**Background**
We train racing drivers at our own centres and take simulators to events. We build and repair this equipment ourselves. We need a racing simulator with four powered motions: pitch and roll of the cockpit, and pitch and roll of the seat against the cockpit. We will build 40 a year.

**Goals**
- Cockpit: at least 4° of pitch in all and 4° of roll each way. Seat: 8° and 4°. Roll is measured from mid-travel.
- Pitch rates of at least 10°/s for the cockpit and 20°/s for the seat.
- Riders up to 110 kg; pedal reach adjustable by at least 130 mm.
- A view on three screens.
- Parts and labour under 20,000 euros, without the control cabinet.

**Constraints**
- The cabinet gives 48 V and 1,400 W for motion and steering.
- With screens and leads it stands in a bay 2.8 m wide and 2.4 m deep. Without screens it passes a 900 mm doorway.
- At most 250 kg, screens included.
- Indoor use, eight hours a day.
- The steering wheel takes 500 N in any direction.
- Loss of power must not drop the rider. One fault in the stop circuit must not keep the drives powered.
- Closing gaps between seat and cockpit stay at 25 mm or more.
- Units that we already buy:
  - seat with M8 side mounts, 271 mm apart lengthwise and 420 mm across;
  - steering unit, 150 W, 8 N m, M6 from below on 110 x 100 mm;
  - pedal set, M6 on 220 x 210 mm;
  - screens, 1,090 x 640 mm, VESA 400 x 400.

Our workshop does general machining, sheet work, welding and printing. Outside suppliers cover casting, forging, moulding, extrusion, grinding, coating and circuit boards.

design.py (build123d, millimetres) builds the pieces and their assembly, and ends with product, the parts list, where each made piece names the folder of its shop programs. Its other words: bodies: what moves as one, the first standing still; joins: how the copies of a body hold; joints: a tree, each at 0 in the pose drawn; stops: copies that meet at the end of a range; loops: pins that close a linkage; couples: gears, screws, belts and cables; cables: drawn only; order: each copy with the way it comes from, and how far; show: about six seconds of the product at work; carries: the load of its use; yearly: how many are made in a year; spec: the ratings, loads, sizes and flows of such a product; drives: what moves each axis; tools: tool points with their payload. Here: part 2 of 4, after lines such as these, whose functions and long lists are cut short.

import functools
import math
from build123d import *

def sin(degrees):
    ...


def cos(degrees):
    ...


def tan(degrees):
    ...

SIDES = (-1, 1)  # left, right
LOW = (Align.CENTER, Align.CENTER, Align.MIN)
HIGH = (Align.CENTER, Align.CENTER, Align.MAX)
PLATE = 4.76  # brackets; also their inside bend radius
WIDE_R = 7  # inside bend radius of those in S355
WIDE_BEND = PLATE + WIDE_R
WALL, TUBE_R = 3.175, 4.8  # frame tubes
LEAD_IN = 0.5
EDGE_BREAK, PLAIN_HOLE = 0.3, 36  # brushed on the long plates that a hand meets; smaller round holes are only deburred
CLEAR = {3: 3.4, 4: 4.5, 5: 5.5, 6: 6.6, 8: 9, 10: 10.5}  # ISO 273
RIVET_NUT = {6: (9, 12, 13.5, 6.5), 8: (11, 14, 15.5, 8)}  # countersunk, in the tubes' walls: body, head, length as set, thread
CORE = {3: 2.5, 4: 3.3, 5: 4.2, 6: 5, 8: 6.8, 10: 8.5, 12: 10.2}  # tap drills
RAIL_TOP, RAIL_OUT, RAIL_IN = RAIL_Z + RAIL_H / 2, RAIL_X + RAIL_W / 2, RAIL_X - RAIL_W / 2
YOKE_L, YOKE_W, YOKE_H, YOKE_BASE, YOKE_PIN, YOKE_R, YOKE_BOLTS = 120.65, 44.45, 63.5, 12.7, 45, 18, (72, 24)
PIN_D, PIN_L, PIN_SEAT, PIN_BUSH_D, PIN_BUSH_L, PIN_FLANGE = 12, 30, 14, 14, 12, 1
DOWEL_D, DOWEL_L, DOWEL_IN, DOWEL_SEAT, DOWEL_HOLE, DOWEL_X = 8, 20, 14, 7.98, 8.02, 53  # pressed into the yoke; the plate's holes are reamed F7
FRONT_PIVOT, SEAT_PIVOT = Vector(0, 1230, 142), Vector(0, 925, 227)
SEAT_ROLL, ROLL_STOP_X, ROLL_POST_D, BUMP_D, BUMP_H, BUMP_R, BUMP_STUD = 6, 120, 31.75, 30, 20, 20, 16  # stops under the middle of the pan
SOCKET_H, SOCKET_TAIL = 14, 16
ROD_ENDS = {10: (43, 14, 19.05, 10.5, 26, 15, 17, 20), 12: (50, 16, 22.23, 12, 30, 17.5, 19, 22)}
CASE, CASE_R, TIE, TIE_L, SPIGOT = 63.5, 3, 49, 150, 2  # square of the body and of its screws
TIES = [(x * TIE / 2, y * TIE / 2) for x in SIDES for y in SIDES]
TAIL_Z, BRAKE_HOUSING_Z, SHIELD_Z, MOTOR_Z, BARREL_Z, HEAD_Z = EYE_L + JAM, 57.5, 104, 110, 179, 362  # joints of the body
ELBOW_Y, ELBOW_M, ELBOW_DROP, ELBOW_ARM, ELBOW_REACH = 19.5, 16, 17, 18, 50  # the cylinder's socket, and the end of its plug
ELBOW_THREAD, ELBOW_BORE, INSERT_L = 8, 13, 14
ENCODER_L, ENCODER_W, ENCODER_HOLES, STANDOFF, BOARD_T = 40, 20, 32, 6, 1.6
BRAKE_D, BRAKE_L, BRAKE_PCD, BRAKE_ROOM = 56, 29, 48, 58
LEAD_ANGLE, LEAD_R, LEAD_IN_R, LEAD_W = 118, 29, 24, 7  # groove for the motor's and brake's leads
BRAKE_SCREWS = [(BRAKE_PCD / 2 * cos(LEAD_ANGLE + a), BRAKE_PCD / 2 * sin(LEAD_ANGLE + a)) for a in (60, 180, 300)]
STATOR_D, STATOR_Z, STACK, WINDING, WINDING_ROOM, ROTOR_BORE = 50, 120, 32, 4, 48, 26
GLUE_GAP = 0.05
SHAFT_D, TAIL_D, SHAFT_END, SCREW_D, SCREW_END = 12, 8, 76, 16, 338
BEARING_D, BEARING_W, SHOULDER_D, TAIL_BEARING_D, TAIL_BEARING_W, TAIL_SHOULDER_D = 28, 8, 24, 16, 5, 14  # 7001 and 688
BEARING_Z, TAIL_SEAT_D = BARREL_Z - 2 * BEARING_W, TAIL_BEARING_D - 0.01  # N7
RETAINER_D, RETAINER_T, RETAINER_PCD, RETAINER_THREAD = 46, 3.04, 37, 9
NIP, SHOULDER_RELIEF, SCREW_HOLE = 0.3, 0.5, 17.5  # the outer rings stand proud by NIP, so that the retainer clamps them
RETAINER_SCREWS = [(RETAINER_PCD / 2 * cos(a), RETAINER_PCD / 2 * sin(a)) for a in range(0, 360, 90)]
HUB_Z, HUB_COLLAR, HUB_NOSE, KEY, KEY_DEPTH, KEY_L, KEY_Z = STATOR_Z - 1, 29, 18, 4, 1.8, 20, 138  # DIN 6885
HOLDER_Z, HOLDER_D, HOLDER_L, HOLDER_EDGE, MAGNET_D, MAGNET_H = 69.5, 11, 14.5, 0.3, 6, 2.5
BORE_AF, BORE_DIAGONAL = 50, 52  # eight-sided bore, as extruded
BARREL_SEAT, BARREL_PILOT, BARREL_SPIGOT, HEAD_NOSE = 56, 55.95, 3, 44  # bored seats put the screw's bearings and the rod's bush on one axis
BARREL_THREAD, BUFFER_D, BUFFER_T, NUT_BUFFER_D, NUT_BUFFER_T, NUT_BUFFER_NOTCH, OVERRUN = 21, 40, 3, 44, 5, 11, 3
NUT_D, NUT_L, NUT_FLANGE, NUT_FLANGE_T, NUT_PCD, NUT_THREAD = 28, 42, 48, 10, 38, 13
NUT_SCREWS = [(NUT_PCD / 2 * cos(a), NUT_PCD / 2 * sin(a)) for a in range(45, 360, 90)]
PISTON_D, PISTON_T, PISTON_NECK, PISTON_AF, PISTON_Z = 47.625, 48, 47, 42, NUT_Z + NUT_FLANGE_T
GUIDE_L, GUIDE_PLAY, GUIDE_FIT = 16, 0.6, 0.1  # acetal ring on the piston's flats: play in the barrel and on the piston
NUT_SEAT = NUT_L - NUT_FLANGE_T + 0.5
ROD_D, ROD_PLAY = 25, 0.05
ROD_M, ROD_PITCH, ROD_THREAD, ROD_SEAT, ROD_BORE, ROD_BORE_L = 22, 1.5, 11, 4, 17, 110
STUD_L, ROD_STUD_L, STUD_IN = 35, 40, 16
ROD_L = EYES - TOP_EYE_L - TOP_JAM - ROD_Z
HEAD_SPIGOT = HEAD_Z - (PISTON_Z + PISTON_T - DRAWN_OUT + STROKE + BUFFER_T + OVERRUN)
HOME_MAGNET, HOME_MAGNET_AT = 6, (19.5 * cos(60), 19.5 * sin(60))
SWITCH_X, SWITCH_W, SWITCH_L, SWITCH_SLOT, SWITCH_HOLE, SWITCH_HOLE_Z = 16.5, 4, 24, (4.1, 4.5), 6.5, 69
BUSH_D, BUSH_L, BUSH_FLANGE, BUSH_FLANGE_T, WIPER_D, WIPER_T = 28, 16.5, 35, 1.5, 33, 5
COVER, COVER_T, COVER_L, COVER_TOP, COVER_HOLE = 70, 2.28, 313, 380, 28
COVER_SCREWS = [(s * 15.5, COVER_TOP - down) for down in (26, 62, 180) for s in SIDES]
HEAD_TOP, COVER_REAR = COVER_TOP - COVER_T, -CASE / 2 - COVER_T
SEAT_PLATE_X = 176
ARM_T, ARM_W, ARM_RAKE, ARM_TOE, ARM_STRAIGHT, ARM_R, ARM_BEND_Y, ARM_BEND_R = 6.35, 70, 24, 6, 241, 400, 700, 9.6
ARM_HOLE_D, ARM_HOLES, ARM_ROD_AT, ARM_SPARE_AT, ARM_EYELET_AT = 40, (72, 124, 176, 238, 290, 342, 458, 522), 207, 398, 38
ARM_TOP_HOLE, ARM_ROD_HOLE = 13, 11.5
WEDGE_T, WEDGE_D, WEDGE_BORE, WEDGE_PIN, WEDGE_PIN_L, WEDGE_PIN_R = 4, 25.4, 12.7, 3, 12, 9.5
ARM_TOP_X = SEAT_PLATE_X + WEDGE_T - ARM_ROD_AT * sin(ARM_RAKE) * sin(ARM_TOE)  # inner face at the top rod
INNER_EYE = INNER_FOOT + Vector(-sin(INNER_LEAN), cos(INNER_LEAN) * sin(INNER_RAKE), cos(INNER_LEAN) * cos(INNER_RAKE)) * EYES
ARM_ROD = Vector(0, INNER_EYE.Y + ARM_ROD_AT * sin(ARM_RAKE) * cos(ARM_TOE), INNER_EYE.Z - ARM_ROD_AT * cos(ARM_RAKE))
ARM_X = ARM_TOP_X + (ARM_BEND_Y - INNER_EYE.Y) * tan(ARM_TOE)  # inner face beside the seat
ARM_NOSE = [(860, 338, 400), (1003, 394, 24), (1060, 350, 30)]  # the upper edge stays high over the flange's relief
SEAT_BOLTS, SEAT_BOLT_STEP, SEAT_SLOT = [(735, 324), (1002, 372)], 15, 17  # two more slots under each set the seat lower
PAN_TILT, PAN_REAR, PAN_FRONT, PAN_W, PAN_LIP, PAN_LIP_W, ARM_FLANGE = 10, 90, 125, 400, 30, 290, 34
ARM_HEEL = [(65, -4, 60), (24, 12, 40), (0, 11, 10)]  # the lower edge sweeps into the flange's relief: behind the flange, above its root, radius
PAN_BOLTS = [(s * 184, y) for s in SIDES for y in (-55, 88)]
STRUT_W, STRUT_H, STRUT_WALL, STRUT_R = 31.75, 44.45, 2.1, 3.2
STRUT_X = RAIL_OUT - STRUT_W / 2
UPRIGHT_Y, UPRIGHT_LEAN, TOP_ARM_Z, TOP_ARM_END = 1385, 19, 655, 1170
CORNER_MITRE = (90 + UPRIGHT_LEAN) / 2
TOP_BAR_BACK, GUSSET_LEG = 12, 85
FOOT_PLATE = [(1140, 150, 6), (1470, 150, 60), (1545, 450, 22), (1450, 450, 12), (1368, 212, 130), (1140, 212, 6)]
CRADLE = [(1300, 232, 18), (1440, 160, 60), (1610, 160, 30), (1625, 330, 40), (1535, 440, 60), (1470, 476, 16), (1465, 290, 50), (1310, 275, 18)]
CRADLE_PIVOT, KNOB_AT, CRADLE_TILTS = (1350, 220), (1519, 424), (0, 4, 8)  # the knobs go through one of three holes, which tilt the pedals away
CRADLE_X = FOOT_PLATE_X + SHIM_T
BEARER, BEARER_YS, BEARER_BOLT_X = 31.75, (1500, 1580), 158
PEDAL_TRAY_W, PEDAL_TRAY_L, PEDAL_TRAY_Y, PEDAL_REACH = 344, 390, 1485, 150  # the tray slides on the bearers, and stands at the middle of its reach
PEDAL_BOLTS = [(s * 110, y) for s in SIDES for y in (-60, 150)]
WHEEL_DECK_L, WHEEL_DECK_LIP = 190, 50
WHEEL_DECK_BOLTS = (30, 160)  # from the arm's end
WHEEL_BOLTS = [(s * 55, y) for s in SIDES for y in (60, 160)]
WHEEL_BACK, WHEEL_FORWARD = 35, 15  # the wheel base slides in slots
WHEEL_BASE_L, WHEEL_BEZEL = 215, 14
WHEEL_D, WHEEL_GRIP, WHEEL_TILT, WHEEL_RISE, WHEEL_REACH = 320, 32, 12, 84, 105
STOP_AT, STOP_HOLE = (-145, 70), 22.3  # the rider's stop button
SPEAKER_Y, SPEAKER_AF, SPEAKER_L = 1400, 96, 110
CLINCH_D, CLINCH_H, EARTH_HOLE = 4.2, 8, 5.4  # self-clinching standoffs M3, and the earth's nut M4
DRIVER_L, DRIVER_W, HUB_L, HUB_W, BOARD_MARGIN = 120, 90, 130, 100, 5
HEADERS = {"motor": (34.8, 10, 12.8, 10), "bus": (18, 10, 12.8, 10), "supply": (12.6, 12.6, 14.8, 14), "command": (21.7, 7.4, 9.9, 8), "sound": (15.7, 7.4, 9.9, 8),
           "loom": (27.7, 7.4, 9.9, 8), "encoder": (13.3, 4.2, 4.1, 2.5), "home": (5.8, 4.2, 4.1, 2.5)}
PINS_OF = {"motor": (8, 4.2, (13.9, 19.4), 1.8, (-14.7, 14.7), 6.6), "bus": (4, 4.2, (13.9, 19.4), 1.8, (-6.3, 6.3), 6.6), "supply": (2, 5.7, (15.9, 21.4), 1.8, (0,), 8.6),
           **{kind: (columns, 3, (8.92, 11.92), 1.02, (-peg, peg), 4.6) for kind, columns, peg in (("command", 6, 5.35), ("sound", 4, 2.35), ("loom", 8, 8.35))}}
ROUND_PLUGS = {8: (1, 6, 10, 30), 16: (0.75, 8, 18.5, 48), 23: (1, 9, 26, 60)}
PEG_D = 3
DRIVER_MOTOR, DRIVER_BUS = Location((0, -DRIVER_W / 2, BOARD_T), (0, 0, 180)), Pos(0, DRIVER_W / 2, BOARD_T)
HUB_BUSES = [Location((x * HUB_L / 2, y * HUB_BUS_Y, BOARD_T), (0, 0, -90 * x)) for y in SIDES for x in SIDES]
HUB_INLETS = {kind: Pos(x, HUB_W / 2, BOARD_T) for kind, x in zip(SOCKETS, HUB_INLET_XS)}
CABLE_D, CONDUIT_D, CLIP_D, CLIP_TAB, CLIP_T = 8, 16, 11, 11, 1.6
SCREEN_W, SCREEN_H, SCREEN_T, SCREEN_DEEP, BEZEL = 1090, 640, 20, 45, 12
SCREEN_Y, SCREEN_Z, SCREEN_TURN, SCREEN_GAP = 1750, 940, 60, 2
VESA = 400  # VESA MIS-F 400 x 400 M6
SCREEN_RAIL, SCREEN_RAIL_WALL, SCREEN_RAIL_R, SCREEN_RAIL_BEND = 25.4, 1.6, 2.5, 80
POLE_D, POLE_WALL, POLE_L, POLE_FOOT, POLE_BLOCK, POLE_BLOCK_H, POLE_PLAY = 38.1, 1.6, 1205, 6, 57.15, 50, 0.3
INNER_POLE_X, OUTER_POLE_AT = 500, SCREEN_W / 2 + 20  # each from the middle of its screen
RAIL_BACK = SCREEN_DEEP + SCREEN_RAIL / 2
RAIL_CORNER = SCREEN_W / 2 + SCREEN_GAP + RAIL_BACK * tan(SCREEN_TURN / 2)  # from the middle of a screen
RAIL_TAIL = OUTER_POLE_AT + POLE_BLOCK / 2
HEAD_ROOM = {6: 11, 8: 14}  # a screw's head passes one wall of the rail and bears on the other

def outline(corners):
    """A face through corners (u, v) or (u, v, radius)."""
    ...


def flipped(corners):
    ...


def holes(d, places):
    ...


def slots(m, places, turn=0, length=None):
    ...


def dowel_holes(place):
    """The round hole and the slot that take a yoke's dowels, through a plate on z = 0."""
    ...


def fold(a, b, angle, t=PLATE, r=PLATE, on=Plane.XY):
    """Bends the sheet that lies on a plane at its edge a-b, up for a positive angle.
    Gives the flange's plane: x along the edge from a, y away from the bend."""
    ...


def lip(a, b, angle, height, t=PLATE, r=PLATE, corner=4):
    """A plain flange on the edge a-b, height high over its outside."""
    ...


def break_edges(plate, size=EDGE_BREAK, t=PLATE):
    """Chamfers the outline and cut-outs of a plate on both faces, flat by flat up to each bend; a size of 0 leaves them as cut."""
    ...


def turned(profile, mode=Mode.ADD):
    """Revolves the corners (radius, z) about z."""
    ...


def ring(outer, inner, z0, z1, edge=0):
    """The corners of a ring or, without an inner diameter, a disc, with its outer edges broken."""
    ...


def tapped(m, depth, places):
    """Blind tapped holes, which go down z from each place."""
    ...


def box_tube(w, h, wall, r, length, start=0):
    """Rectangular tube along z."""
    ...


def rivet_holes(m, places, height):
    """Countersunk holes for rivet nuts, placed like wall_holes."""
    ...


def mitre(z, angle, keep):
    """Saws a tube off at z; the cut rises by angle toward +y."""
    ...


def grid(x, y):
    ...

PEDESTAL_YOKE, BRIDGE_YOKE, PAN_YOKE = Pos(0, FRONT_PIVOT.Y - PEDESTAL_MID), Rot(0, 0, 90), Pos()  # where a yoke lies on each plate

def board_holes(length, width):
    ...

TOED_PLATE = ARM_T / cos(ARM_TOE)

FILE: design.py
TOP_BAR_L = 2 * STRUT_X - STRUT_W


def make_top_bar():
    with BuildPart() as tube:
        box_tube(STRUT_W, STRUT_H, STRUT_WALL, STRUT_R, TOP_BAR_L, -TOP_BAR_L / 2)
    return tube.part


def make_gusset():
    """Covers the mitre of the wheel frame; the origin is where the tubes' middle lines meet."""
    half, reach = STRUT_H / 2 - 4, tan(CORNER_MITRE)
    down, out = Vector(-sin(UPRIGHT_LEAN), -cos(UPRIGHT_LEAN)) * GUSSET_LEG, Vector(cos(UPRIGHT_LEAN), -sin(UPRIGHT_LEAN)) * half
    with BuildPart() as gusset:
        with BuildSketch():
            add(outline([(-GUSSET_LEG, half, 5), (half * reach, half, 14), (*tuple(down + out)[:2], 5), (*tuple(down - out)[:2], 5), (-half * reach, -half, 30), (-GUSSET_LEG, -half, 5)]))
        extrude(amount=PLATE)
    return gusset.part


def make_foot_plate(edge_break=EDGE_BREAK):
    with BuildPart() as plate:
        with BuildSketch():
            add(outline(FOOT_PLATE))
            holes(CLEAR[8], [CRADLE_PIVOT, KNOB_AT])
        extrude(amount=PLATE)
        break_edges(plate, edge_break)
    return plate.part


def make_cradle_plate(edge_break=EDGE_BREAK):
    reach = Vector(KNOB_AT) - Vector(CRADLE_PIVOT)
    with BuildPart() as plate:
        with BuildSketch():
            add(outline(CRADLE))
            holes(CLEAR[8], [CRADLE_PIVOT] + [Vector(CRADLE_PIVOT) + reach.rotate(Axis.Z, tilt) for tilt in CRADLE_TILTS])
            with Locations((1555, 290)):
                SlotOverall(100, 44, rotation=90 - UPRIGHT_LEAN, mode=Mode.SUBTRACT)
        extrude(amount=PLATE)
        break_edges(plate, edge_break)
    return plate.part


BEARER_M6 = [(0, s * BEARER_BOLT_X) for s in SIDES]


def make_bearer():
    with BuildPart() as tube:
        box_tube(BEARER, BEARER, WALL, TUBE_R, 2 * CRADLE_X, -CRADLE_X)
        rivet_holes(6, BEARER_M6, BEARER)
    return tube.part


PEDAL_TRAY_BOLTS = [(s * BEARER_BOLT_X, y - PEDAL_TRAY_Y) for s in SIDES for y in BEARER_YS]


def make_pedal_tray(edge_break=EDGE_BREAK):
    x, y = PEDAL_TRAY_W / 2, PEDAL_TRAY_L / 2
    with BuildPart() as tray:
        with BuildSketch():
            add(outline([(-x, -y), (x, -y), (x, y, 20), (-x, y, 20)]))
            slots(6, [(s * BEARER_BOLT_X, sum(BEARER_YS) / 2 - PEDAL_TRAY_Y) for s in SIDES], 90, BEARER_YS[1] - BEARER_YS[0] + PEDAL_REACH + CLEAR[6])
            holes(6, PEDAL_BOLTS)
        extrude(amount=PLATE)
        lip((x, -y), (-x, -y), 90, 28)  # heel stop
        break_edges(tray, edge_break)
    return tray.part


WHEEL_DECK_HOLES = [(s * STRUT_X, y) for s in SIDES for y in WHEEL_DECK_BOLTS]


def make_wheel_deck(edge_break=EDGE_BREAK):
    """Its lip closes the ends of the top arms."""
    x = RAIL_OUT
    with BuildPart() as deck:
        with BuildSketch():
            add(outline([(-x, 0), (x, 0), (x, WHEEL_DECK_L, 12), (-x, WHEEL_DECK_L, 12)]))
            slots(6, WHEEL_DECK_HOLES)
            slots(6, [(u, v + (WHEEL_FORWARD - WHEEL_BACK) / 2) for u, v in WHEEL_BOLTS], 90, WHEEL_BACK + WHEEL_FORWARD + CLEAR[6])
            holes(STOP_HOLE, [STOP_AT])
        extrude(amount=PLATE)
        lip((x, 0), (-x, 0), -90, WHEEL_DECK_LIP, corner=10)
        break_edges(deck, edge_break)
    return deck.part


# ---------------------------------------------------------------- seat cradle

PAN = Location(SEAT_PIVOT, (PAN_TILT, 0, 0)) * Pos(0, 0, YOKE_PIN)


def along_arm(s, across=0):
    """A point s down the middle line of the arm's rear part, from the top rod; across is toward the seat."""
    if s <= ARM_STRAIGHT:
        return Vector(s * sin(ARM_RAKE) + across * cos(ARM_RAKE), across * sin(ARM_RAKE) - s * cos(ARM_RAKE))
    angle = ARM_RAKE + math.degrees((s - ARM_STRAIGHT) / ARM_R)
    return along_arm(ARM_STRAIGHT, ARM_R) - Vector(cos(angle), sin(angle)) * (ARM_R - across)


def beside_pan(along, above):
    return tuple((PAN * Pos(0, along, above)).position)[1:]


def folded_arm():
    """Drawn in the seat's y and z, with the inner face on z = 0. Its rear part toes in; a flange takes the pan."""
    set_back = ARM_BEND_R * tan(ARM_TOE / 2)
    bend_y, reach = ARM_BEND_Y + set_back, (ARM_BEND_Y - INNER_EYE.Y) / cos(ARM_TOE) - set_back
    centre, half = along_arm(ARM_STRAIGHT, ARM_R), ARM_W / 2
    upper, lower = (Vector(reach, centre.Y - math.sqrt((ARM_R - a) ** 2 - (centre.X - reach) ** 2)) for a in (half, -half))
    high, low = INNER_EYE.Z + upper.Y, INNER_EYE.Z + lower.Y
    root, length = PLATE + ARM_T + ARM_BEND_R, PAN_REAR + PAN_FRONT
    rear, front = beside_pan(-PAN_REAR, root), beside_pan(PAN_FRONT, root)
    heel = [(*beside_pan(-PAN_REAR - behind, root + above), radius) for behind, above, radius in ARM_HEEL]
    with BuildPart() as arm:
        with BuildSketch():
            add(outline([(bend_y, low), *heel, rear, front, *ARM_NOSE[::-1], (bend_y, high)]))
            slots(8, [(y, z - k * SEAT_BOLT_STEP) for y, z in SEAT_BOLTS for k in range(3)], length=SEAT_SLOT)
        extrude(amount=ARM_T)
        with BuildSketch(fold(front, rear, -90, ARM_T, ARM_BEND_R)):
            add(outline([(0, 0), (length, 0), (length, ARM_FLANGE, 8), (0, ARM_FLANGE, 8)]))
        extrude(amount=ARM_T)
        toed = fold((bend_y, low), (bend_y, high), -ARM_TOE, ARM_T, ARM_BEND_R)
        with BuildSketch(toed * Location((-lower.Y, reach, 0), (0, 0, -90))):
            with BuildLine():
                for across, end in ((half, upper), (-half, lower)):
                    Line(along_arm(0, across), along_arm(ARM_STRAIGHT, across))
                    ThreePointArc(along_arm(ARM_STRAIGHT, across), along_arm(ARM_SPARE_AT, across), end)
                Line(upper, lower)
                ThreePointArc(along_arm(0, half), along_arm(-half), along_arm(0, -half))
            make_face()
            holes(ARM_HOLE_D, [along_arm(s) for s in ARM_HOLES])
            for d, s in ((ARM_TOP_HOLE, 0), (ARM_ROD_HOLE, ARM_ROD_AT)):
                holes(d, [along_arm(s) + Vector(ARM_T / 2 * tan(ARM_TOE), 0)])
            holes(CLEAR[8], [along_arm(ARM_SPARE_AT)])
            holes(CLEAR[5], [along_arm(ARM_EYELET_AT)])
        extrude(amount=ARM_T, dir=toed.z_dir)
    return arm.part


ARM_RODS = [(INNER_EYE, ARM_TOP_X), (ARM_ROD, SEAT_PLATE_X + WEDGE_T)]  # each with the arm's inner face there
# Drilled after folding, for the wedge washers' pins and the pan's screws: diameter, where the drill enters, its way
ARM_DRILLED = [(WEDGE_PIN, (rod.Y, rod.Z + s * WEDGE_PIN_R, x + TOED_PLATE - ARM_X), (0, 0, -1)) for rod, x in ARM_RODS for s in SIDES] \
    + [(CLEAR[8], (*beside_pan(y, PLATE), x - ARM_X), (-sin(PAN_TILT), cos(PAN_TILT), 0)) for x, y in PAN_BOLTS if x > 0]


def make_seat_arm_right():
    with BuildPart() as arm:
        add(folded_arm())
        break_edges(arm, t=ARM_T)
        for d, at, along in ARM_DRILLED:
            with Locations(Plane(at, z_dir=along)):
                Cylinder(d / 2, 3 * ARM_T, mode=Mode.SUBTRACT)
    return arm.part


def make_seat_arm_left():
    return mirror(make_seat_arm_right(), Plane.XY)


WEDGE_PINS = [(s * WEDGE_PIN_R, 0) for s in SIDES]


def make_wedge_washer():
    """Gives a rod a square seat on the toed part of an arm. Two spring pins through the arm keep each pair in place."""
    with BuildPart() as washer:
        turned(ring(WEDGE_D, WEDGE_BORE, 0, 2 * WEDGE_T))
        mitre(WEDGE_T, ARM_TOE, Keep.BOTTOM)
        with Locations(*WEDGE_PINS):
            Hole(WEDGE_PIN / 2)
    return washer.part


def make_seat_pan():
    """The rear lip is turned down, so that the shell clears it in the lowest slots."""
    x, rear, front, step = PAN_LIP_W / 2, WIDE_BEND - PAN_REAR, PAN_FRONT - WIDE_BEND, PLATE + 2
    half = [(x, rear), (x, rear + step), (PAN_W / 2, rear + step, 8), (PAN_W / 2, front - step, 8), (x, front - step), (x, front)]
    with BuildPart() as pan:
        with BuildSketch():
            add(outline(half + flipped(half)))
            holes(CLEAR[10], grid(*YOKE_BOLTS))
            holes(CLEAR[8], PAN_BOLTS)
        extrude(amount=PLATE)
        lip((x, rear), (-x, rear), -90, PAN_LIP, r=WIDE_R, corner=12)
        lip((-x, front), (x, front), 90, PAN_LIP, r=WIDE_R)
        dowel_holes(PAN_YOKE)
    return pan.part


# ---------------------------------------------------------------- cylinder: each piece stands on z = 0


def case_block(height):
    """A length of the cylinder's square body, with the holes of its four long screws."""
    with BuildSketch() as section:
        RectangleRounded(CASE, CASE, CASE_R)
        holes(CLEAR[6], TIES)
    extrude(section.sketch, amount=height)


def spigot(d, z0, z1):
    """A pilot from z0 to z1, with a lead-in at z1."""
    way = math.copysign(LEAD_IN, z1 - z0)
    turned([(0, z0), (d / 2, z0), (d / 2, z1 - way), (d / 2 - LEAD_IN, z1), (0, z1)])


def seat(d, z0, z1):
    """A bore from z0 to z1, with a lead-in at z0."""
    way = math.copysign(LEAD_IN, z1 - z0)
    turned([(0, z0), (d / 2 + LEAD_IN, z0), (d / 2, z0 + way), (d / 2, z1), (0, z1)], Mode.SUBTRACT)


def lead_groove(inner_r, z0, z1):
    with BuildSketch(Plane.XY.offset(z0)) as groove:
        with Locations(Rot(0, 0, LEAD_ANGLE) * Pos((inner_r + LEAD_R) / 2, 0)):
            SlotCenterToCenter(LEAD_R - inner_r, LEAD_W)
    extrude(groove.sketch, amount=z1 - z0, mode=Mode.SUBTRACT)


def octagon(flats, diagonal, r):
    a, b = flats / 2, diagonal / math.sqrt(2) - flats / 2
    return [(a, -b, r), (a, b, r), (b, a, r), (-b, a, r), (-a, b, r), (-a, -b, r), (-b, -a, r), (b, -a, r)]


PILOT_PLAY = 0.1
TAIL_T, BRAKE_HOUSING_L, SHIELD_T, MOTOR_L, BARREL_L, HEAD_T = (b - a for a, b in zip((TAIL_Z, BRAKE_HOUSING_Z, SHIELD_Z, MOTOR_Z, BARREL_Z, HEAD_Z), (BRAKE_HOUSING_Z, SHIELD_Z, MOTOR_Z, BARREL_Z, HEAD_Z, HEAD_TOP)))
ENCODER_SCREWS = [(s * ENCODER_HOLES / 2, 0) for s in SIDES]


def make_tail_plate():
    with BuildPart() as plate:
        case_block(TAIL_T)
        spigot(BRAKE_ROOM - PILOT_PLAY, TAIL_T, TAIL_T + SPIGOT)
        for m, places in ((10, [(0, 0)]), (ELBOW_M, [(0, ELBOW_Y)]), (3, ENCODER_SCREWS)):
            with Locations(*places):
                Hole(m / 2)
    return plate.part


SWITCH_HOLE_AT = (SWITCH_X, CASE / 2, SWITCH_HOLE_Z - BRAKE_HOUSING_Z)


def make_brake_housing():
    with BuildPart() as housing:
        case_block(BRAKE_HOUSING_L)
        for end in (0, BRAKE_HOUSING_L):
            seat(BRAKE_ROOM, end, BRAKE_HOUSING_L / 2)
        with Locations((LEAD_R * cos(LEAD_ANGLE), LEAD_R * sin(LEAD_ANGLE))):
            Hole(LEAD_W / 2)
        with Locations(Location(SWITCH_HOLE_AT, (-90, 0, 0))):
            Cylinder(SWITCH_HOLE / 2, CASE / 4, align=HIGH, mode=Mode.SUBTRACT)  # passes the home switch's plug
    return housing.part


def make_end_shield():
    """Carries the tail bearing; its lower face is the brake's friction face, on z = -SPIGOT."""
    with BuildPart() as shield:
        case_block(SHIELD_T)
        spigot(STATOR_D + GLUE_GAP - PILOT_PLAY, SHIELD_T, SHIELD_T + SPIGOT)
        turned(ring(BRAKE_ROOM - PILOT_PLAY, 0, -SPIGOT, 0))
        seat(TAIL_SEAT_D, SHIELD_T + SPIGOT, SHIELD_T + SPIGOT - TAIL_BEARING_W)
        Hole(TAIL_SHOULDER_D / 2)
        with Locations(*BRAKE_SCREWS):
            Hole(1.5)
        lead_groove(LEAD_IN_R, -SPIGOT, SHIELD_T + SPIGOT)
    return shield.part


RETAINER_FACE = BEARING_Z + NIP - MOTOR_Z


def make_motor_housing():
    with BuildPart() as housing:
        case_block(MOTOR_L)
        spigot(BARREL_PILOT, MOTOR_L, MOTOR_L + BARREL_SPIGOT)
        seat(STATOR_D + GLUE_GAP, 0, STATOR_Z + STACK - MOTOR_Z)
        Cylinder(WINDING_ROOM / 2, RETAINER_FACE, align=LOW, mode=Mode.SUBTRACT)
        seat(BEARING_D, RETAINER_FACE, MOTOR_L)
        Cylinder(SHOULDER_D / 2, MOTOR_L + SHOULDER_RELIEF, align=LOW, mode=Mode.SUBTRACT)
        Hole(SCREW_HOLE / 2)
        tapped(4, RETAINER_THREAD, [Location((x, y, RETAINER_FACE), (180, 0, 0)) for x, y in RETAINER_SCREWS])
    return housing.part


def make_retainer():
    with BuildPart() as retainer:
        with BuildSketch():
            Circle(RETAINER_D / 2)
            holes(SHOULDER_D, [(0, 0)])
            holes(CLEAR[4], RETAINER_SCREWS)
        extrude(amount=RETAINER_T)
    return retainer.part


BARREL_SEAT_L = BARREL_SPIGOT + 0.5


def barrel_rim():
    a, floor, left, right = CASE / 2, CASE / 2 - SWITCH_SLOT[1], SWITCH_X - SWITCH_SLOT[0] / 2, SWITCH_X + SWITCH_SLOT[0] / 2
    return outline([(a, a, CASE_R), (right, a), (right, floor), (left, floor), (left, a), (-a, a, CASE_R), (-a, -a, CASE_R), (a, -a, CASE_R)])


def make_barrel():
    """The holes of the cover's lowest screws open into the bore beside the nut: screw and guide are greased through them."""
    with BuildPart() as barrel:
        with BuildSketch():
            add(barrel_rim())
            add(outline(octagon(BORE_AF, BORE_DIAGONAL, 2)), mode=Mode.SUBTRACT)
            holes(CORE[6], TIES)
        extrude(amount=BARREL_L)
        seat(BARREL_SEAT, 0, BARREL_SEAT_L)
        seat(BARREL_SEAT, BARREL_L, BARREL_L - BARREL_SEAT_L)
        with Locations(*[(x, y, z) for x, y in TIES for z in (BARREL_THREAD / 2, BARREL_L - BARREL_THREAD / 2)]):
            Cylinder(3, BARREL_THREAD, mode=Mode.SUBTRACT)
        with Locations(*[Location((x, -CASE / 2, z - BARREL_Z), (90, 0, 0)) for x, z in COVER_SCREWS]):
            Cylinder(3, CASE / 2, align=HIGH, mode=Mode.SUBTRACT)
    return barrel.part


def make_head():
    with BuildPart() as head:
        case_block(HEAD_T)
        spigot(BARREL_PILOT, 0, -BARREL_SPIGOT)
        turned(ring(HEAD_NOSE, 0, -HEAD_SPIGOT, 0))
        Cylinder(BUSH_D / 2, 3 * HEAD_T, mode=Mode.SUBTRACT)
        seat(BUSH_FLANGE + 1, -HEAD_SPIGOT, BUSH_FLANGE_T - HEAD_SPIGOT)
        seat(BUSH_D, BUSH_FLANGE_T - HEAD_SPIGOT, 0)
        seat(WIPER_D, HEAD_T, HEAD_T - WIPER_T)
    return head.part


def piston_neck(grow=0):
    """Round, with four flats."""
    with BuildSketch() as neck:
        Circle((PISTON_NECK + grow) / 2)
        Rectangle(PISTON_AF + grow, PISTON_AF + grow, mode=Mode.INTERSECT)
        fillet(neck.vertices(), 4 + grow / 2)
    return neck.sketch


def make_piston():
    """Centres the ball nut's body and the rod's end. The guide ring lies between its shoulder and the nut's flange."""
    with BuildPart() as piston:
        with BuildSketch():
            add(piston_neck())
        extrude(amount=GUIDE_L + GUIDE_FIT)
        turned(ring(PISTON_D, 0, GUIDE_L + GUIDE_FIT, PISTON_T))
        seat(NUT_D, 0, NUT_SEAT)
        seat(ROD_D, PISTON_T, PISTON_T - ROD_SEAT)
        Hole(ROD_M / 2)
        tapped(5, NUT_THREAD, [Location((x, y, 0), (180, 0, 0)) for x, y in NUT_SCREWS])
        with Locations((*HOME_MAGNET_AT, PISTON_T)):
            Cylinder(HOME_MAGNET / 2 + GLUE_GAP, HOME_MAGNET, align=HIGH, mode=Mode.SUBTRACT)
    return piston.part


def guide_rim(grow=0):
    return outline(octagon(BORE_AF - GUIDE_PLAY + grow, BORE_DIAGONAL - 2 * GUIDE_PLAY + grow, 3 + grow / 2))


def make_guide_ring():
    """Runs on the barrel's four wide flats, and keeps the nut from turning."""
    with BuildPart() as guide:
        with BuildSketch():
            add(guide_rim())
            add(piston_neck(GUIDE_FIT), mode=Mode.SUBTRACT)
        extrude(amount=GUIDE_L)
        chamfer(guide.faces().sort_by(Axis.Z)[-1].outer_wire().edges(), LEAD_IN)
    return guide.part


ROD_RELIEF_D, ROD_RELIEF_W = 19.8, 3
ROD_PROFILE = [(ROD_M / 2 - 1, -ROD_THREAD), (ROD_M / 2, 1 - ROD_THREAD), (ROD_M / 2, -ROD_RELIEF_W), (ROD_RELIEF_D / 2, -ROD_RELIEF_W), (ROD_RELIEF_D / 2, 0),
               ((ROD_D - ROD_PLAY) / 2, 0), ((ROD_D - ROD_PLAY) / 2, ROD_L - 2), (ROD_D / 2 - 1, ROD_L)]
ROD_STUD_THREAD = STUD_IN + 3


def make_rod():
    """Hollow for the ball screw; its shoulder lies on z = 0."""
    floor = ROD_BORE_L - ROD_THREAD
    with BuildPart() as rod:
        turned([(ROD_BORE / 2, -ROD_THREAD), *ROD_PROFILE, (0, ROD_L), (0, floor + ROD_BORE / 2 / tan(59)), (ROD_BORE / 2, floor)])
        tapped(12, ROD_STUD_THREAD, [(0, 0, ROD_L)])
    return rod.part


HUB_LENGTH, HUB_SEAT, HUB_BORE = BEARING_Z - HUB_Z, STACK + 2, SHAFT_D + 0.02
HUB_PROFILE = [(ROTOR_BORE / 2 - LEAD_IN, 0), ((ROTOR_BORE - GLUE_GAP) / 2, LEAD_IN), ((ROTOR_BORE - GLUE_GAP) / 2, HUB_SEAT), (HUB_COLLAR / 2, HUB_SEAT),
               (HUB_COLLAR / 2, HUB_SEAT + 2), (HUB_NOSE / 2, HUB_SEAT + 2), (HUB_NOSE / 2, HUB_LENGTH)]


def make_rotor_hub():
    with BuildPart() as hub:
        turned([(HUB_BORE / 2, 0), *HUB_PROFILE, (HUB_BORE / 2, HUB_LENGTH)])
        Box(SHAFT_D / 2 + KEY_DEPTH, KEY, HUB_LENGTH, align=(Align.MIN, Align.CENTER, Align.MIN), mode=Mode.SUBTRACT)
    return hub.part


HOLDER_SOCKET = HOLDER_Z + HOLDER_L - SHAFT_END


def make_magnet_holder():
    with BuildPart() as holder:
        turned(ring(HOLDER_D, 0, 0, HOLDER_L, HOLDER_EDGE))
        Cylinder(MAGNET_D / 2 + GLUE_GAP, MAGNET_H, align=LOW, mode=Mode.SUBTRACT)
        with Locations((0, 0, HOLDER_L)):
            Cylinder(TAIL_D / 2 + GLUE_GAP, HOLDER_SOCKET, align=HIGH, mode=Mode.SUBTRACT)
    return holder.part


def make_nut_buffer():
    """Meets the ball nut's flange. Its notches face the body's corners and take the heads of the nut's screws."""
    with BuildPart() as buffer:
        with BuildSketch():
            Circle(NUT_BUFFER_D / 2)
            holes(SCREW_HOLE, [(0, 0)])
            holes(NUT_BUFFER_NOTCH, NUT_SCREWS)
        extrude(amount=NUT_BUFFER_T)
    return buffer.part


def make_piston_buffer():
    with BuildPart() as buffer:
        turned(ring(BUFFER_D, ROD_D + 0.5, 0, BUFFER_T))
    return buffer.part


def make_cover(edge_break=EDGE_BREAK):
    """A channel: the rear wall lies on z = 0, the top end at y = 0."""
    x, flat = COVER / 2 - 2 * COVER_T, COVER - 2 * COVER_T
    with BuildPart() as cover:
        with BuildSketch():
            Rectangle(2 * x, COVER_L, align=(Align.CENTER, Align.MIN))
            holes(CLEAR[6], [(u, COVER_TOP - z) for u, z in COVER_SCREWS])
        extrude(amount=COVER_T)
        for a, b in (((x, COVER_L), (x, 0)), ((-x, 0), (-x, COVER_L))):
            with BuildSketch(fold(a, b, 90, COVER_T, COVER_T)):
                Rectangle(COVER_L, flat, align=Align.MIN)
            extrude(amount=COVER_T)
        break_edges(cover, edge_break, COVER_T)
    return cover.part


def make_cover_front():
    """The lid, on z = 0 about the cylinder's axis, and the front wall."""
    x, rear, front = COVER / 2 - COVER_T, -CASE / 2, COVER_REAR + COVER - 2 * COVER_T
    with BuildPart() as lid:
        with BuildSketch():
            add(outline([(-x, rear, COVER_T), (x, rear, COVER_T), (x, front), (-x, front)]))
            holes(COVER_HOLE, [(0, 0)])
            holes(CLEAR[6], TIES)
        extrude(amount=COVER_T)
        with BuildSketch(fold((-x, front), (x, front), -90, COVER_T, COVER_T)):
            Rectangle(2 * x, COVER_L - 2 * COVER_T, align=Align.MIN)
        extrude(amount=COVER_T)
    return lid.part


# ---------------------------------------------------------------- boards


def pin_row(kind, row):
    columns, pitch, rows = PINS_OF[kind][:3]
    return [((k - (columns - 1) / 2) * pitch, -rows[row]) for k in range(columns)]


def pegs(kind):
    return [(x, -PINS_OF[kind][5]) for x in PINS_OF[kind][4]]


def bare_board(length, width, screws, headers=()):
    with BuildPart() as board:
        with BuildSketch():
            Rectangle(length, width)
            holes(3.2, screws)
            for kind, place in headers:
                for d, spots in ((PINS_OF[kind][3], pin_row(kind, 0) + pin_row(kind, 1)), (PEG_D, pegs(kind))):
                    holes(d, [place * Pos(x, y, -BOARD_T) for x, y in spots])
        extrude(amount=BOARD_T)
    return board.part


def make_encoder_board():
    return bare_board(ENCODER_L, ENCODER_W, ENCODER_SCREWS)

def make_driver_board():
    return bare_board(DRIVER_L, DRIVER_W, board_holes(DRIVER_L, DRIVER_W), [("motor", DRIVER_MOTOR), ("bus", DRIVER_BUS)])


def make_hub_board():
    return bare_board(HUB_L, HUB_W, board_holes(HUB_L, HUB_W), [*HUB_INLETS.items(), *[("bus", place) for place in HUB_BUSES]])


# ---------------------------------------------------------------- screen stand


def screen_place(side):
    """The middle of a screen's front face; side 0 is the middle screen."""
    half = SCREEN_W / 2 + SCREEN_GAP
    return Pos(side * half, SCREEN_Y, SCREEN_Z) * Rot(0, 0, -side * SCREEN_TURN) * Pos(side * half, 0, 0)


RAIL_TANGENT = SCREEN_RAIL_BEND * tan(SCREEN_TURN / 2)
SCREEN_RAIL_HOLES = {0: [(8, -INNER_POLE_X), (6, -VESA / 2), (6, VESA / 2), (8, INNER_POLE_X)], **{s: [(6, -VESA / 2), (6, VESA / 2), (8, s * OUTER_POLE_AT)] for s in SIDES}}
HEAD_SIDE = {6: 1, 8: -1}  # the screens' screws go in from behind, the poles' from the front


def on_rail(side, x):
    return screen_place(0).inverse() * screen_place(side) * Pos(x, RAIL_BACK, 0)


def make_screen_rail():
    """One square tube, bent to run behind all three screens."""
    corners = [on_rail(-1, -RAIL_TAIL), on_rail(0, -RAIL_CORNER), on_rail(0, RAIL_CORNER), on_rail(1, RAIL_TAIL)]
    with BuildPart() as tube:
        with BuildLine() as path:
            FilletPolyline(*[c.position for c in corners], radius=SCREEN_RAIL_BEND)
        with BuildSketch(corners[0] * Rot(0, 90, 0)):
            RectangleRounded(SCREEN_RAIL, SCREEN_RAIL, SCREEN_RAIL_R)
            RectangleRounded(SCREEN_RAIL - 2 * SCREEN_RAIL_WALL, SCREEN_RAIL - 2 * SCREEN_RAIL_WALL, SCREEN_RAIL_R - SCREEN_RAIL_WALL, mode=Mode.SUBTRACT)
        sweep(path=path.line)
        for side, row in SCREEN_RAIL_HOLES.items():
            for m, x in row:
                with Locations(on_rail(side, x) * Rot(-90 * HEAD_SIDE[m], 0, 0)):
                    Cylinder(CLEAR[m] / 2, SCREEN_RAIL, align=HIGH, mode=Mode.SUBTRACT)
                    Cylinder(HEAD_ROOM[m] / 2, SCREEN_RAIL, align=LOW, mode=Mode.SUBTRACT)
    return tube.part


def make_pole():
    with BuildPart() as pole:
        turned(ring(POLE_D, POLE_D - 2 * POLE_WALL, 0, POLE_L))
    return pole.part


def make_pole_block():
    with BuildPart() as block:
        with BuildSketch():
            RectangleRounded(POLE_BLOCK, POLE_BLOCK, CASE_R)
        extrude(amount=POLE_BLOCK_H / 2, both=True)
        for s in SIDES:
            seat(POLE_D + POLE_PLAY, s * POLE_BLOCK_H / 2, 0)
        Cylinder(4, 2 * POLE_BLOCK, rotation=(90, 0, 0), mode=Mode.SUBTRACT)
    return block.part


# ---------------------------------------------------------------- bought parts

KEY_AF = {3: 2.5, 4: 3, 5: 4, 6: 5, 8: 6, 10: 8}  # ISO 4762
CAP_D = {3: 5.5, 4: 7, 5: 8.5, 6: 10, 8: 13, 10: 16}
BUTTON = {4: (7.6, 2.2, 2.5), 5: (9.5, 2.75, 3), 6: (10.5, 3.3, 4), 8: (14, 4.4, 5)}  # ISO 7380: diameter, height, key
HEX = {6: (10, 4), 8: (13, 5.3), 10: (16, 6.4), 12: (18, 7.5)}  # ISO 4014: across flats, height
FLANGED = {8: (13, 18, 1.2, 8.1), 10: (15, 22.3, 1.5, 9.2), 12: (18, 26, 1.8, 11.5)}  # DIN 6921 and 6927: across flats, flange, its edge, a bolt's head
LOCK_NUT_H = {10: 11.4, 12: 13.8}


def hexagon(flats, z0, z1, mode=Mode.ADD):
    with BuildSketch(Plane.XY.offset(z0)) as section:
        RegularPolygon(flats / 2, 6, major_radius=False)
    extrude(section.sketch, amount=z1 - z0, mode=mode)


def shank(m, length):
    return [(0, -length), (m / 2 - 0.1 * m, -length), (m / 2, 0.1 * m - length), (m / 2, 0)]


@functools.cache
def cap_screw(m, length):
    with BuildPart() as screw:
        turned([*shank(m, length), (CAP_D[m] / 2, 0), (CAP_D[m] / 2, 0.9 * m), (CAP_D[m] / 2 - 0.1 * m, m), (0, m)])
        hexagon(KEY_AF[m], 0.45 * m, m, Mode.SUBTRACT)
    return screw.part


@functools.cache
def button_screw(m, length):
    d, high, key = BUTTON[m]
    with BuildPart() as screw:
        turned([*shank(m, length), (d / 2, 0), (d / 2, 0.15 * high), (0.33 * d, high, 0.3 * d), (0, high)])
        hexagon(key, 0.4 * high, high, Mode.SUBTRACT)
    return screw.part


@functools.cache
def hex_bolt(m, length):
    with BuildPart() as bolt:
        hexagon(HEX[m][0], 0, HEX[m][1])
        turned([*shank(m, length), (0, 0)])
    return bolt.part


def flanged_hexagon(m, high):
    flats, d, edge, _ = FLANGED[m]
    hexagon(flats, 0, high)
    turned([(0, 0), (d / 2, 0), (d / 2, edge), (flats / 2 - 0.5, edge + (d - flats) / 4), (0, edge + (d - flats) / 4)])


@functools.cache
def flange_bolt(m, length):
    with BuildPart() as bolt:
        flanged_hexagon(m, FLANGED[m][3])
        turned([*shank(m, length), (0, 0)])
    return bolt.part


@functools.cache
def lock_nut(m):
    with BuildPart() as part:
        flanged_hexagon(m, LOCK_NUT_H[m])
        Hole(m / 2)
    return part.part


@functools.cache
def set_screw(m, length):
    with BuildPart() as screw:
        turned([*shank(m, length), (0, 0)])
        hexagon(m / 2, -m / 2, 0, Mode.SUBTRACT)
    return screw.part


@functools.cache
def nut(m, high, collar=0):
    with BuildPart() as part:
        hexagon(HEX[m][0], 0, high)
        if collar:
            turned(ring(HEX[m][0] - 1, 0, high, high + collar))
        Hole(m / 2)
    return part.part


@functools.cache
def plain_ring(outer, inner, high):
    with BuildPart() as part:
        turned(ring(outer, inner, 0, high))
    return part.part


@functools.cache
def rivet_nut(m):
    """Flush with z = 0. It has a collar behind the wall once set"""
    body, head, length, threaded = RIVET_NUT[m]
    with BuildPart() as part:
        turned([(m / 2, -length), (body / 2, -length), (body / 2, (body - head) / 2), (head / 2, 0), (0.6 * m, 0), (0.6 * m, threaded - length), (m / 2, threaded - length)])
    return part.part


def make_weld_nut():
    with BuildPart() as part:
        hexagon(14, 0, 6.5)
        Hole(4)
    return part.part


def make_clinch_nut():
    with BuildPart() as part:
        turned([(2, -0.9), (EARTH_HOLE / 2, -0.9), (EARTH_HOLE / 2, 0), (3.95, 0), (3.95, 2), (2, 2)])
    return part.part


def flanged_bush(bore, d, length, flange, t):
    """The flange lies above z = 0."""
    with BuildPart() as bush:
        turned([(bore / 2, t), (flange / 2, t), (flange / 2, 0), (d / 2, 0), (d / 2, t - length + 0.8), (d / 2 - 0.3, t - length), (bore / 2, t - length)])
    return bush.part


def parallel_key(size, length):
    """DIN 6885 A, standing along z with its floor on x = 0."""
    with BuildPart() as key:
        with BuildSketch(Plane.YZ):
            SlotOverall(length, size, rotation=90)
        extrude(amount=size)
    return key.part


def make_shoulder_screw():
    with BuildPart() as screw:
        turned([*shank(10, 16), (PIN_D / 2 - 0.01, 0), (PIN_D / 2 - 0.01, PIN_L), (9, PIN_L), (9, PIN_L + 8), (0, PIN_L + 8)])
        hexagon(6, PIN_L + 3, PIN_L + 8, Mode.SUBTRACT)
    return screw.part


def make_dowel():
    with BuildPart() as dowel:
        turned(ring(DOWEL_D, 0, 0, DOWEL_L, LEAD_IN))
    return dowel.part


def make_spring_pin():
    with BuildPart() as pin:
        turned(ring(WEDGE_PIN, 0.6 * WEDGE_PIN, -WEDGE_PIN_L / 2, WEDGE_PIN_L / 2, 0.3))
        Box(0.4, WEDGE_PIN, WEDGE_PIN_L, align=(Align.CENTER, Align.MIN, Align.CENTER), mode=Mode.SUBTRACT)
    return pin.part


def make_bump_stop():
    with BuildPart() as stop:
        turned(ring(BUMP_D, 0, 0, BUMP_H))
        with Locations((0, 0, BUMP_H - BUMP_R)):
            Sphere(BUMP_R, mode=Mode.INTERSECT)
        turned([*shank(8, BUMP_STUD), (0, 0)])
    return stop.part


def make_standoff():
    with BuildPart() as standoff:
        hexagon(5.5, 0, STANDOFF)
        turned([*shank(3, 6), (0, 0)])
        turned(ring(3, 0, 1, STANDOFF), Mode.SUBTRACT)
    return standoff.part


FOOT_H, FOOT_STUD = 14, 30


def make_levelling_foot():
    with BuildPart() as foot:
        turned([(0, 0), (15, 0), (15, 5, 2), (8, 7), (0, 7)])
        hexagon(17, 7, FOOT_H)
        turned(ring(10, 0, FOOT_H, FOOT_H + FOOT_STUD))
        hexagon(5, FOOT_H + FOOT_STUD - 5, FOOT_H + FOOT_STUD, Mode.SUBTRACT)
    return foot.part


def make_rod_end(m=10):
    """The ball's centre is the origin, its bore lies along y."""
    length, _, ball, wide, eye, neck, flats, threaded = ROD_ENDS[m]
    with BuildPart() as body:
        Cylinder(eye / 2, wide, rotation=(90, 0, 0))
        fillet(body.edges().filter_by(GeomType.CIRCLE), 1.5)
        turned([(0, -length), (neck / 2, -length), (neck / 2, -eye / 2 - 4), (wide / 2 - 0.25, 1.5 - eye / 2), (0, 1.5 - eye / 2)])
        hexagon(flats, -length, 6.5 - length)
        turned(ring(m, 0, -length, threaded - length), Mode.SUBTRACT)
        with Locations((0, -wide / 2, 0), (0, wide / 2, 0)):
            Cylinder(eye / 2 - 2.5, 2, rotation=(90, 0, 0), mode=Mode.SUBTRACT)
        Sphere(ball / 2 + 0.03, rotation=(90, 0, 0), mode=Mode.SUBTRACT)
    return body.part


def make_rod_end_ball(m=10):
    _, wide, d, *_ = ROD_ENDS[m]
    with BuildPart() as ball:
        Sphere(d / 2)
        Box(2 * d, 2 * d, wide, mode=Mode.INTERSECT)
        Hole(m / 2)
    return ball.part


def make_stator():
    with BuildPart() as stator:
        turned(ring(STATOR_D, 35, 0, STACK))
        for z in (-WINDING, STACK):
            turned(ring(STATOR_D - 3.5, 37.6, z, z + WINDING, 1))
        with Locations((0, 0, STACK / 2)), PolarLocations(17.5, 18):
            Box(2.4, 1.2, STACK, mode=Mode.SUBTRACT)
    return stator.part


def make_rotor():
    with BuildPart() as rotor:
        turned(ring(33.8, ROTOR_BORE, 0, HUB_SEAT))
        with PolarLocations(16.9, 10):
            Box(4, 0.5, HUB_SEAT, align=LOW, mode=Mode.SUBTRACT)
    return rotor.part


BRAKE_Z, BRAKE_KEY, BRAKE_KEY_L, BRAKE_HUB_L = SHIELD_Z - SPIGOT, 2, 8, 10
BRAKE_KEY_Z = BRAKE_Z - BRAKE_HUB_L / 2
LOCK_NUT_Z = HUB_Z - 6


def make_brake():
    """Coil body, armature plate and three sleeves, hanging under z = 0."""
    with BuildPart() as brake:
        turned(ring(BRAKE_D, 15, -BRAKE_L, -8.15, 0.5))
        turned(ring(BRAKE_D - 1, 15, -8, -5))
        with Locations(*BRAKE_SCREWS):
            Cylinder(2.75, 9, align=HIGH)
            Hole(1.6)
    return brake.part


def make_brake_disc():
    with BuildPart() as disc:
        turned(ring(40.5, TAIL_D, -5, 0))
        turned(ring(14, TAIL_D, -BRAKE_HUB_L, 0))
        Box(TAIL_D / 2 + 1, BRAKE_KEY, BRAKE_HUB_L, align=(Align.MIN, Align.CENTER, Align.MAX), mode=Mode.SUBTRACT)
    return disc.part


KEY_FLOOR, BRAKE_KEY_FLOOR = SHAFT_D / 2 - 2.5, TAIL_D / 2 - 1.2


def make_ball_screw():
    """Measured from the cylinder's lower eye, with its end machined for bearings, rotor and brake."""
    step = LOCK_NUT_Z - 0.5
    with BuildPart() as screw:
        turned([(0, SHAFT_END), (TAIL_D / 2 - LEAD_IN, SHAFT_END), (TAIL_D / 2, SHAFT_END + LEAD_IN), (TAIL_D / 2, step), (SHAFT_D / 2 - LEAD_IN, step), (SHAFT_D / 2, step + LEAD_IN),
                (SHAFT_D / 2, BARREL_Z), (SCREW_D / 2, BARREL_Z), (SCREW_D / 2, SCREW_END - 1), (SCREW_D / 2 - 1, SCREW_END), (0, SCREW_END)])
        for floor, z, size, length in ((KEY_FLOOR, KEY_Z, KEY, KEY_L), (BRAKE_KEY_FLOOR, BRAKE_KEY_Z, BRAKE_KEY, BRAKE_KEY_L)):
            with BuildSketch(Plane.YZ.offset(floor)):
                with Locations((0, z)):
                    SlotOverall(length, size, rotation=90)
            extrude(amount=size, mode=Mode.SUBTRACT)
    return screw.part


def make_ball_nut():
    with BuildPart() as body:
        turned(ring(NUT_D - 0.02, 0, 0, NUT_L, 0.5))
        turned(ring(NUT_FLANGE, 0, 0, NUT_FLANGE_T))
        Box(NUT_FLANGE, 40, NUT_L, align=LOW, mode=Mode.INTERSECT)
        Hole(SCREW_D / 2 + 0.05)
        with Locations(*NUT_SCREWS):
            Hole(CLEAR[5] / 2)
    return body.part


def make_wiper():
    """Its lips are drawn free: rod and seat squeeze them by an eighth."""
    inner, outer = ROD_D / 2, WIPER_D / 2
    with BuildPart() as wiper:
        turned([(outer + 0.25, 0.8), (outer, 3), (outer, WIPER_T), (inner, WIPER_T), (inner, 3), (inner - 0.3, 0.8), (inner + 1.2, 0), (inner + 2, 2.5), (outer - 1.2, 0)])
    return wiper.part


def make_cylinder_socket():
    """An elbow: the thread points up from z = 0, the plug goes on from +y."""
    with BuildPart() as elbow:
        turned(ring(ELBOW_M, 0, 0, ELBOW_THREAD))
        turned(ring(19, 0, -ELBOW_DROP - 9, 0))
        with Locations(Location((0, 0, -ELBOW_DROP), (-90, 0, 0))):
            Cylinder(7.5, ELBOW_ARM, align=LOW)
            Cylinder(5, ELBOW_ARM - 6, align=LOW, mode=Mode.SUBTRACT)
        with Locations((0, ELBOW_ARM, 7.3 - ELBOW_DROP)):
            Box(2, 8, 1.6, align=(Align.CENTER, Align.MAX, Align.CENTER))  # key
        turned(ring(ELBOW_BORE, 0, ELBOW_THREAD - INSERT_L, ELBOW_THREAD), Mode.SUBTRACT)
        turned(ring(ELBOW_BORE - 2, 0, -ELBOW_DROP - 5, 0), Mode.SUBTRACT)
        with Locations((0, ELBOW_BORE / 2, ELBOW_THREAD)):
            Box(1.5, 1.6, INSERT_L, align=HIGH)  # keys the insert
    return elbow.part


def make_socket_insert():
    """The contact carrier in which the cylinder's leads end. It latches in the socket once that is screwed home."""
    with BuildPart() as insert:
        turned(ring(ELBOW_BORE - 0.1, 0, ELBOW_THREAD - INSERT_L, ELBOW_THREAD, LEAD_IN))
        with Locations((0, ELBOW_BORE / 2, ELBOW_THREAD)):
            Box(1.7, 1.8, INSERT_L, align=HIGH, mode=Mode.SUBTRACT)
    return insert.part


def make_home_switch():
    with BuildPart() as switch:
        Box(SWITCH_W, SWITCH_W, SWITCH_L, align=(Align.CENTER, Align.MIN, Align.CENTER))
    return switch.part


def make_cylinder_plug():
    """Lies along z, with its mouth 8 before z = 0."""
    length = ELBOW_REACH - ELBOW_ARM
    with BuildPart() as body:
        turned([(0, 0), (7.55, 0), (7.55, -8), (9.35, -8), (9.35, 8), (8.5, 9), (8.5, length - 8), (6.5, length), (0, length)])
        with Locations((0, -7.3, 0)):
            Box(2.2, 1.8, 8, align=HIGH, mode=Mode.SUBTRACT)
    return body.part


def make_lead_sleeve():
    """Lines the end shield's slot."""
    with BuildPart() as sleeve:
        with BuildSketch():
            with Locations(Rot(0, 0, LEAD_ANGLE) * Pos((LEAD_IN_R + LEAD_R) / 2, 0)):
                SlotCenterToCenter(LEAD_R - LEAD_IN_R, LEAD_W)
                SlotCenterToCenter(LEAD_R - LEAD_IN_R, LEAD_W - 1.6, mode=Mode.SUBTRACT)
        extrude(amount=SHIELD_T)
    return sleeve.part


def grommet(hole, panel):
    """Rubber, drawn a little larger than its hole; the flange lies above z = 0 and a barb behind the panel."""
    r = hole / 2
    with BuildPart() as part:
        turned([(r - 1.5, 1.5), (r + 2, 1.5), (r + 2, 0), (r + 0.15, 0), (r + 0.15, -panel), (r + 0.6, -panel), (r - 0.5, -panel - 2), (r - 1.5, -panel - 2)])
    return part.part


def panel_socket(d):
    """Goes in from behind the panel, whose face is on z = 0, so that its lead comes with its plug on."""
    r, back = d / 2, -PLATE
    with BuildPart() as socket:
        turned([(0, -SOCKET_TAIL), (r, -SOCKET_TAIL), (r, back - 3), (r + 2, back - 3), (r + 2, back), (r, back), (r, SOCKET_H), (r - 2, SOCKET_H), (r - 2, 0),
                (r - 4, 0), (r - 4, SOCKET_H - 2), (0, SOCKET_H - 2)])
        with Locations((r - 4, 0, 0)):
            Box(1.4, 1, SOCKET_H, align=LOW, mode=Mode.SUBTRACT)  # keyway
    return socket.part


@functools.cache
def round_plug(m):
    """Its threaded ring goes in under z = 0."""
    _, depth, d, length = ROUND_PLUGS[m]
    with BuildPart() as body:
        turned([(0, 0), (m / 2 - 1.5, 0), (m / 2 - 1.5, -depth), (m / 2, -depth), (m / 2, 0), (d / 2, 0), (d / 2, 0.3 * length), (0.45 * d, 0.35 * length),
                (0.45 * d, 0.75 * length), (0.3 * d, length), (0, length)])
    return body.part


def plug_seat(m, place):
    """The threaded socket of a bought unit."""
    with Locations(place):
        Cylinder(m / 2, ROUND_PLUGS[m][1] + 1, align=HIGH, mode=Mode.SUBTRACT)


def panel_nut(d):
    with BuildPart() as part:
        hexagon(d + 5, -4, 0)
        Hole(d / 2)
    return part.part


@functools.cache
def header(kind):
    """Lies on its board behind y = 0."""
    wide, high, deep, _ = HEADERS[kind]
    with BuildPart() as body:
        Box(wide, deep, high, align=(Align.CENTER, Align.MAX, Align.MIN))
        with Locations((0, 0, high / 2)):
            Box(wide - 1.6, 0.7 * deep, high - 1.6, align=(Align.CENTER, Align.MAX, Align.CENTER), mode=Mode.SUBTRACT)
        with Locations((wide / 2 - 1.2, 0, 1.2)):
            Box(0.8, deep, 0.8, align=(Align.CENTER, Align.MAX, Align.CENTER))  # key
        if kind in PINS_OF:
            pin = 0.6 * PINS_OF[kind][3]
            for row, z in enumerate((0.3 * high, 0.7 * high)):
                with Locations(*[(x, y - pin / 2, z) for x, y in pin_row(kind, row)]):
                    Box(pin, PINS_OF[kind][2][row] - 0.8 * deep, pin, align=(Align.CENTER, Align.MIN, Align.MAX))
                    Box(pin, pin, z + 2 * BOARD_T, align=(Align.CENTER, Align.MIN, Align.MAX))
            with Locations(*pegs(kind)):
                Cylinder(PEG_D / 2 - 0.1, 2 * BOARD_T, align=HIGH)
    return body.part


@functools.cache
def plug(kind):
    wide, high, deep, length = HEADERS[kind]
    with BuildPart() as body:
        Box(wide, length, high, align=(Align.CENTER, Align.MIN, Align.MIN))
        with Locations((0, 0, high / 2)):
            Box(wide - 1.8, 0.7 * deep, high - 1.8, align=(Align.CENTER, Align.MAX, Align.CENTER))
        with Locations((wide / 2 - 1.2, 0, 1.2)):
            Box(1, deep, 1, align=(Align.CENTER, Align.MAX, Align.CENTER), mode=Mode.SUBTRACT)
        with Locations((0, 0, high)):
            Box(0.4 * high, length, 0.2 * high, align=LOW)  # latch
    return body.part


def make_cable_clip():
    """Its screw is on the origin; the cable runs along y at x = CLIP_TAB."""
    with BuildPart() as clip:
        with Locations((-6, 0, 0)):
            Box(CLIP_TAB + 6, 12, CLIP_T, align=(Align.MIN, Align.CENTER, Align.MIN))
        with Locations(Location((CLIP_TAB, 0, CLIP_D / 2), (90, 0, 0))):
            Cylinder(CLIP_D / 2 - 0.1, 12)
            Cylinder(CABLE_D / 2 + 0.2, 12, mode=Mode.SUBTRACT)
        Hole(CLEAR[4] / 2)
    return clip.part


EARTH_BARREL = Vector(0, 14, 3)


def make_earth_terminal():
    with BuildPart() as terminal:
        turned(ring(9, 4.3, 0, 0.8))
        with Locations((0, 6.5, 0)):
            Box(5, 7, 0.8, align=LOW)
        with Locations(Location(EARTH_BARREL, (90, 0, 0))):
            Cylinder(2.8, 7, align=LOW)
            Cylinder(1.8, 7, align=LOW, mode=Mode.SUBTRACT)
    return terminal.part


STOP_SOCKET, SPEAKER_SOCKET = Location((7.5, 0, -36), (0, 90, 0)), Location((SPEAKER_AF / 2 + 6, SPEAKER_L / 2, 0), (-90, 0, 0))


def make_stop_button():
    with BuildPart() as button:
        turned([(0, -19), (11, -19), (11, 0), (14.75, 0), (14.75, 11), (0, 11)])
        with Locations((0, 0, -19)):
            Box(15, 15, 28, align=HIGH)  # contact block
        plug_seat(8, STOP_SOCKET)
    return button.part


def make_stop_head():
    with BuildPart() as head:
        turned([(0, 11), (9, 11), (9, 20), (20, 22, 2), (20, 36, 8), (0, 39)])
    return head.part


def tube_plug(w, h, r):
    """For a tube whose inside is w by h; the cap lies under z = 0. Thin ribs on its shank grip the tube"""
    with BuildPart() as plug:
        with BuildSketch():
            RectangleRounded(w, h, r)
        extrude(amount=12)
        with BuildSketch():
            RectangleRounded(w + 3, h + 3, r + 1.5)
        extrude(amount=-3)
    return plug.part


def make_pole_plug():
    with BuildPart() as plug:
        turned([(0, -POLE_FOOT), (POLE_D / 2, -POLE_FOOT, 2), (POLE_D / 2, 0), (POLE_D / 2 - POLE_WALL + 0.25, 0), (POLE_D / 2 - POLE_WALL + 0.25, 12), (POLE_D / 2 - POLE_WALL - 1, 14), (0, 14)])
    return plug.part


KNOB_STUD = 20


def make_knob():
    with BuildPart() as knob:
        turned([*shank(8, KNOB_STUD), (9, 0), (9, 8), (19, 12, 3), (19, 26, 7), (0, 30)])
    return knob.part


def make_speaker():
    """Eight-sided, facing -y, with a tapped boss on x = 0."""
    with BuildPart() as speaker:
        with BuildSketch(Plane.XZ):
            with Locations((SPEAKER_AF / 2 + 6, 0)):
                RegularPolygon(SPEAKER_AF / 2, 8, major_radius=False, rotation=22.5)
        extrude(amount=SPEAKER_L / 2, both=True)
        chamfer(speaker.faces().sort_by(Axis.Y)[-1].edges(), 16)
        with Locations(Location((SPEAKER_AF / 2 + 6, -SPEAKER_L / 2, 0), (90, 0, 0))):
            Cone(14, 40, 12, align=HIGH, mode=Mode.SUBTRACT)
        Cylinder(14, 8, rotation=(0, 90, 0), align=LOW)
        Cylinder(3, 12, rotation=(0, 90, 0), align=LOW, mode=Mode.SUBTRACT)
        plug_seat(8, SPEAKER_SOCKET)
    return speaker.part


WHEEL_AXIS = Location((0, 35, WHEEL_RISE), (90 - WHEEL_TILT, 0, 0))  # on the wheel base's front face; z points at the rider
WHEEL_SOCKET = WHEEL_AXIS * Location((40, -10, -WHEEL_BASE_L), (180, 0, 0))
WHEEL_CASE = [(-92, -100), (92, -100), (100, 20, 60), (60, 72, 40), (-60, 72, 40), (-100, 20, 60)]


def make_wheel_base():
    with BuildPart() as base:
        with BuildSketch(WHEEL_AXIS):
            add(outline(WHEEL_CASE))
        extrude(amount=-WHEEL_BASE_L)
        fillet(base.faces().sort_by(Axis.Y)[-1].edges(), 12)
        with BuildSketch(*[WHEEL_AXIS * Pos(0, 0, -z) for z in (WHEEL_BEZEL, WHEEL_BASE_L - 2 * WHEEL_BEZEL)]) as seams:  # of the front plate and the rear cap
            Circle(WHEEL_BASE_L)
            add(offset(outline(WHEEL_CASE), -1.5, mode=Mode.PRIVATE), mode=Mode.SUBTRACT)
        extrude(seams.sketch, amount=1.5, mode=Mode.SUBTRACT)
        split(bisect_by=Plane.XY)
        with Locations(WHEEL_AXIS):
            Cone(52, 44, 14, align=LOW)
            Cylinder(20.05, 80, mode=Mode.SUBTRACT)
            with Locations((68, -30, 0)):
                Cylinder(8, 3, align=LOW)  # power button
            with Locations(*grid(124, 104)):
                Cylinder(4.5, 2, align=LOW)  # the front plate's screws
        plug_seat(16, WHEEL_SOCKET)
        with Locations(*WHEEL_BOLTS):
            Cylinder(3, 12, align=LOW, mode=Mode.SUBTRACT)
    return base.part
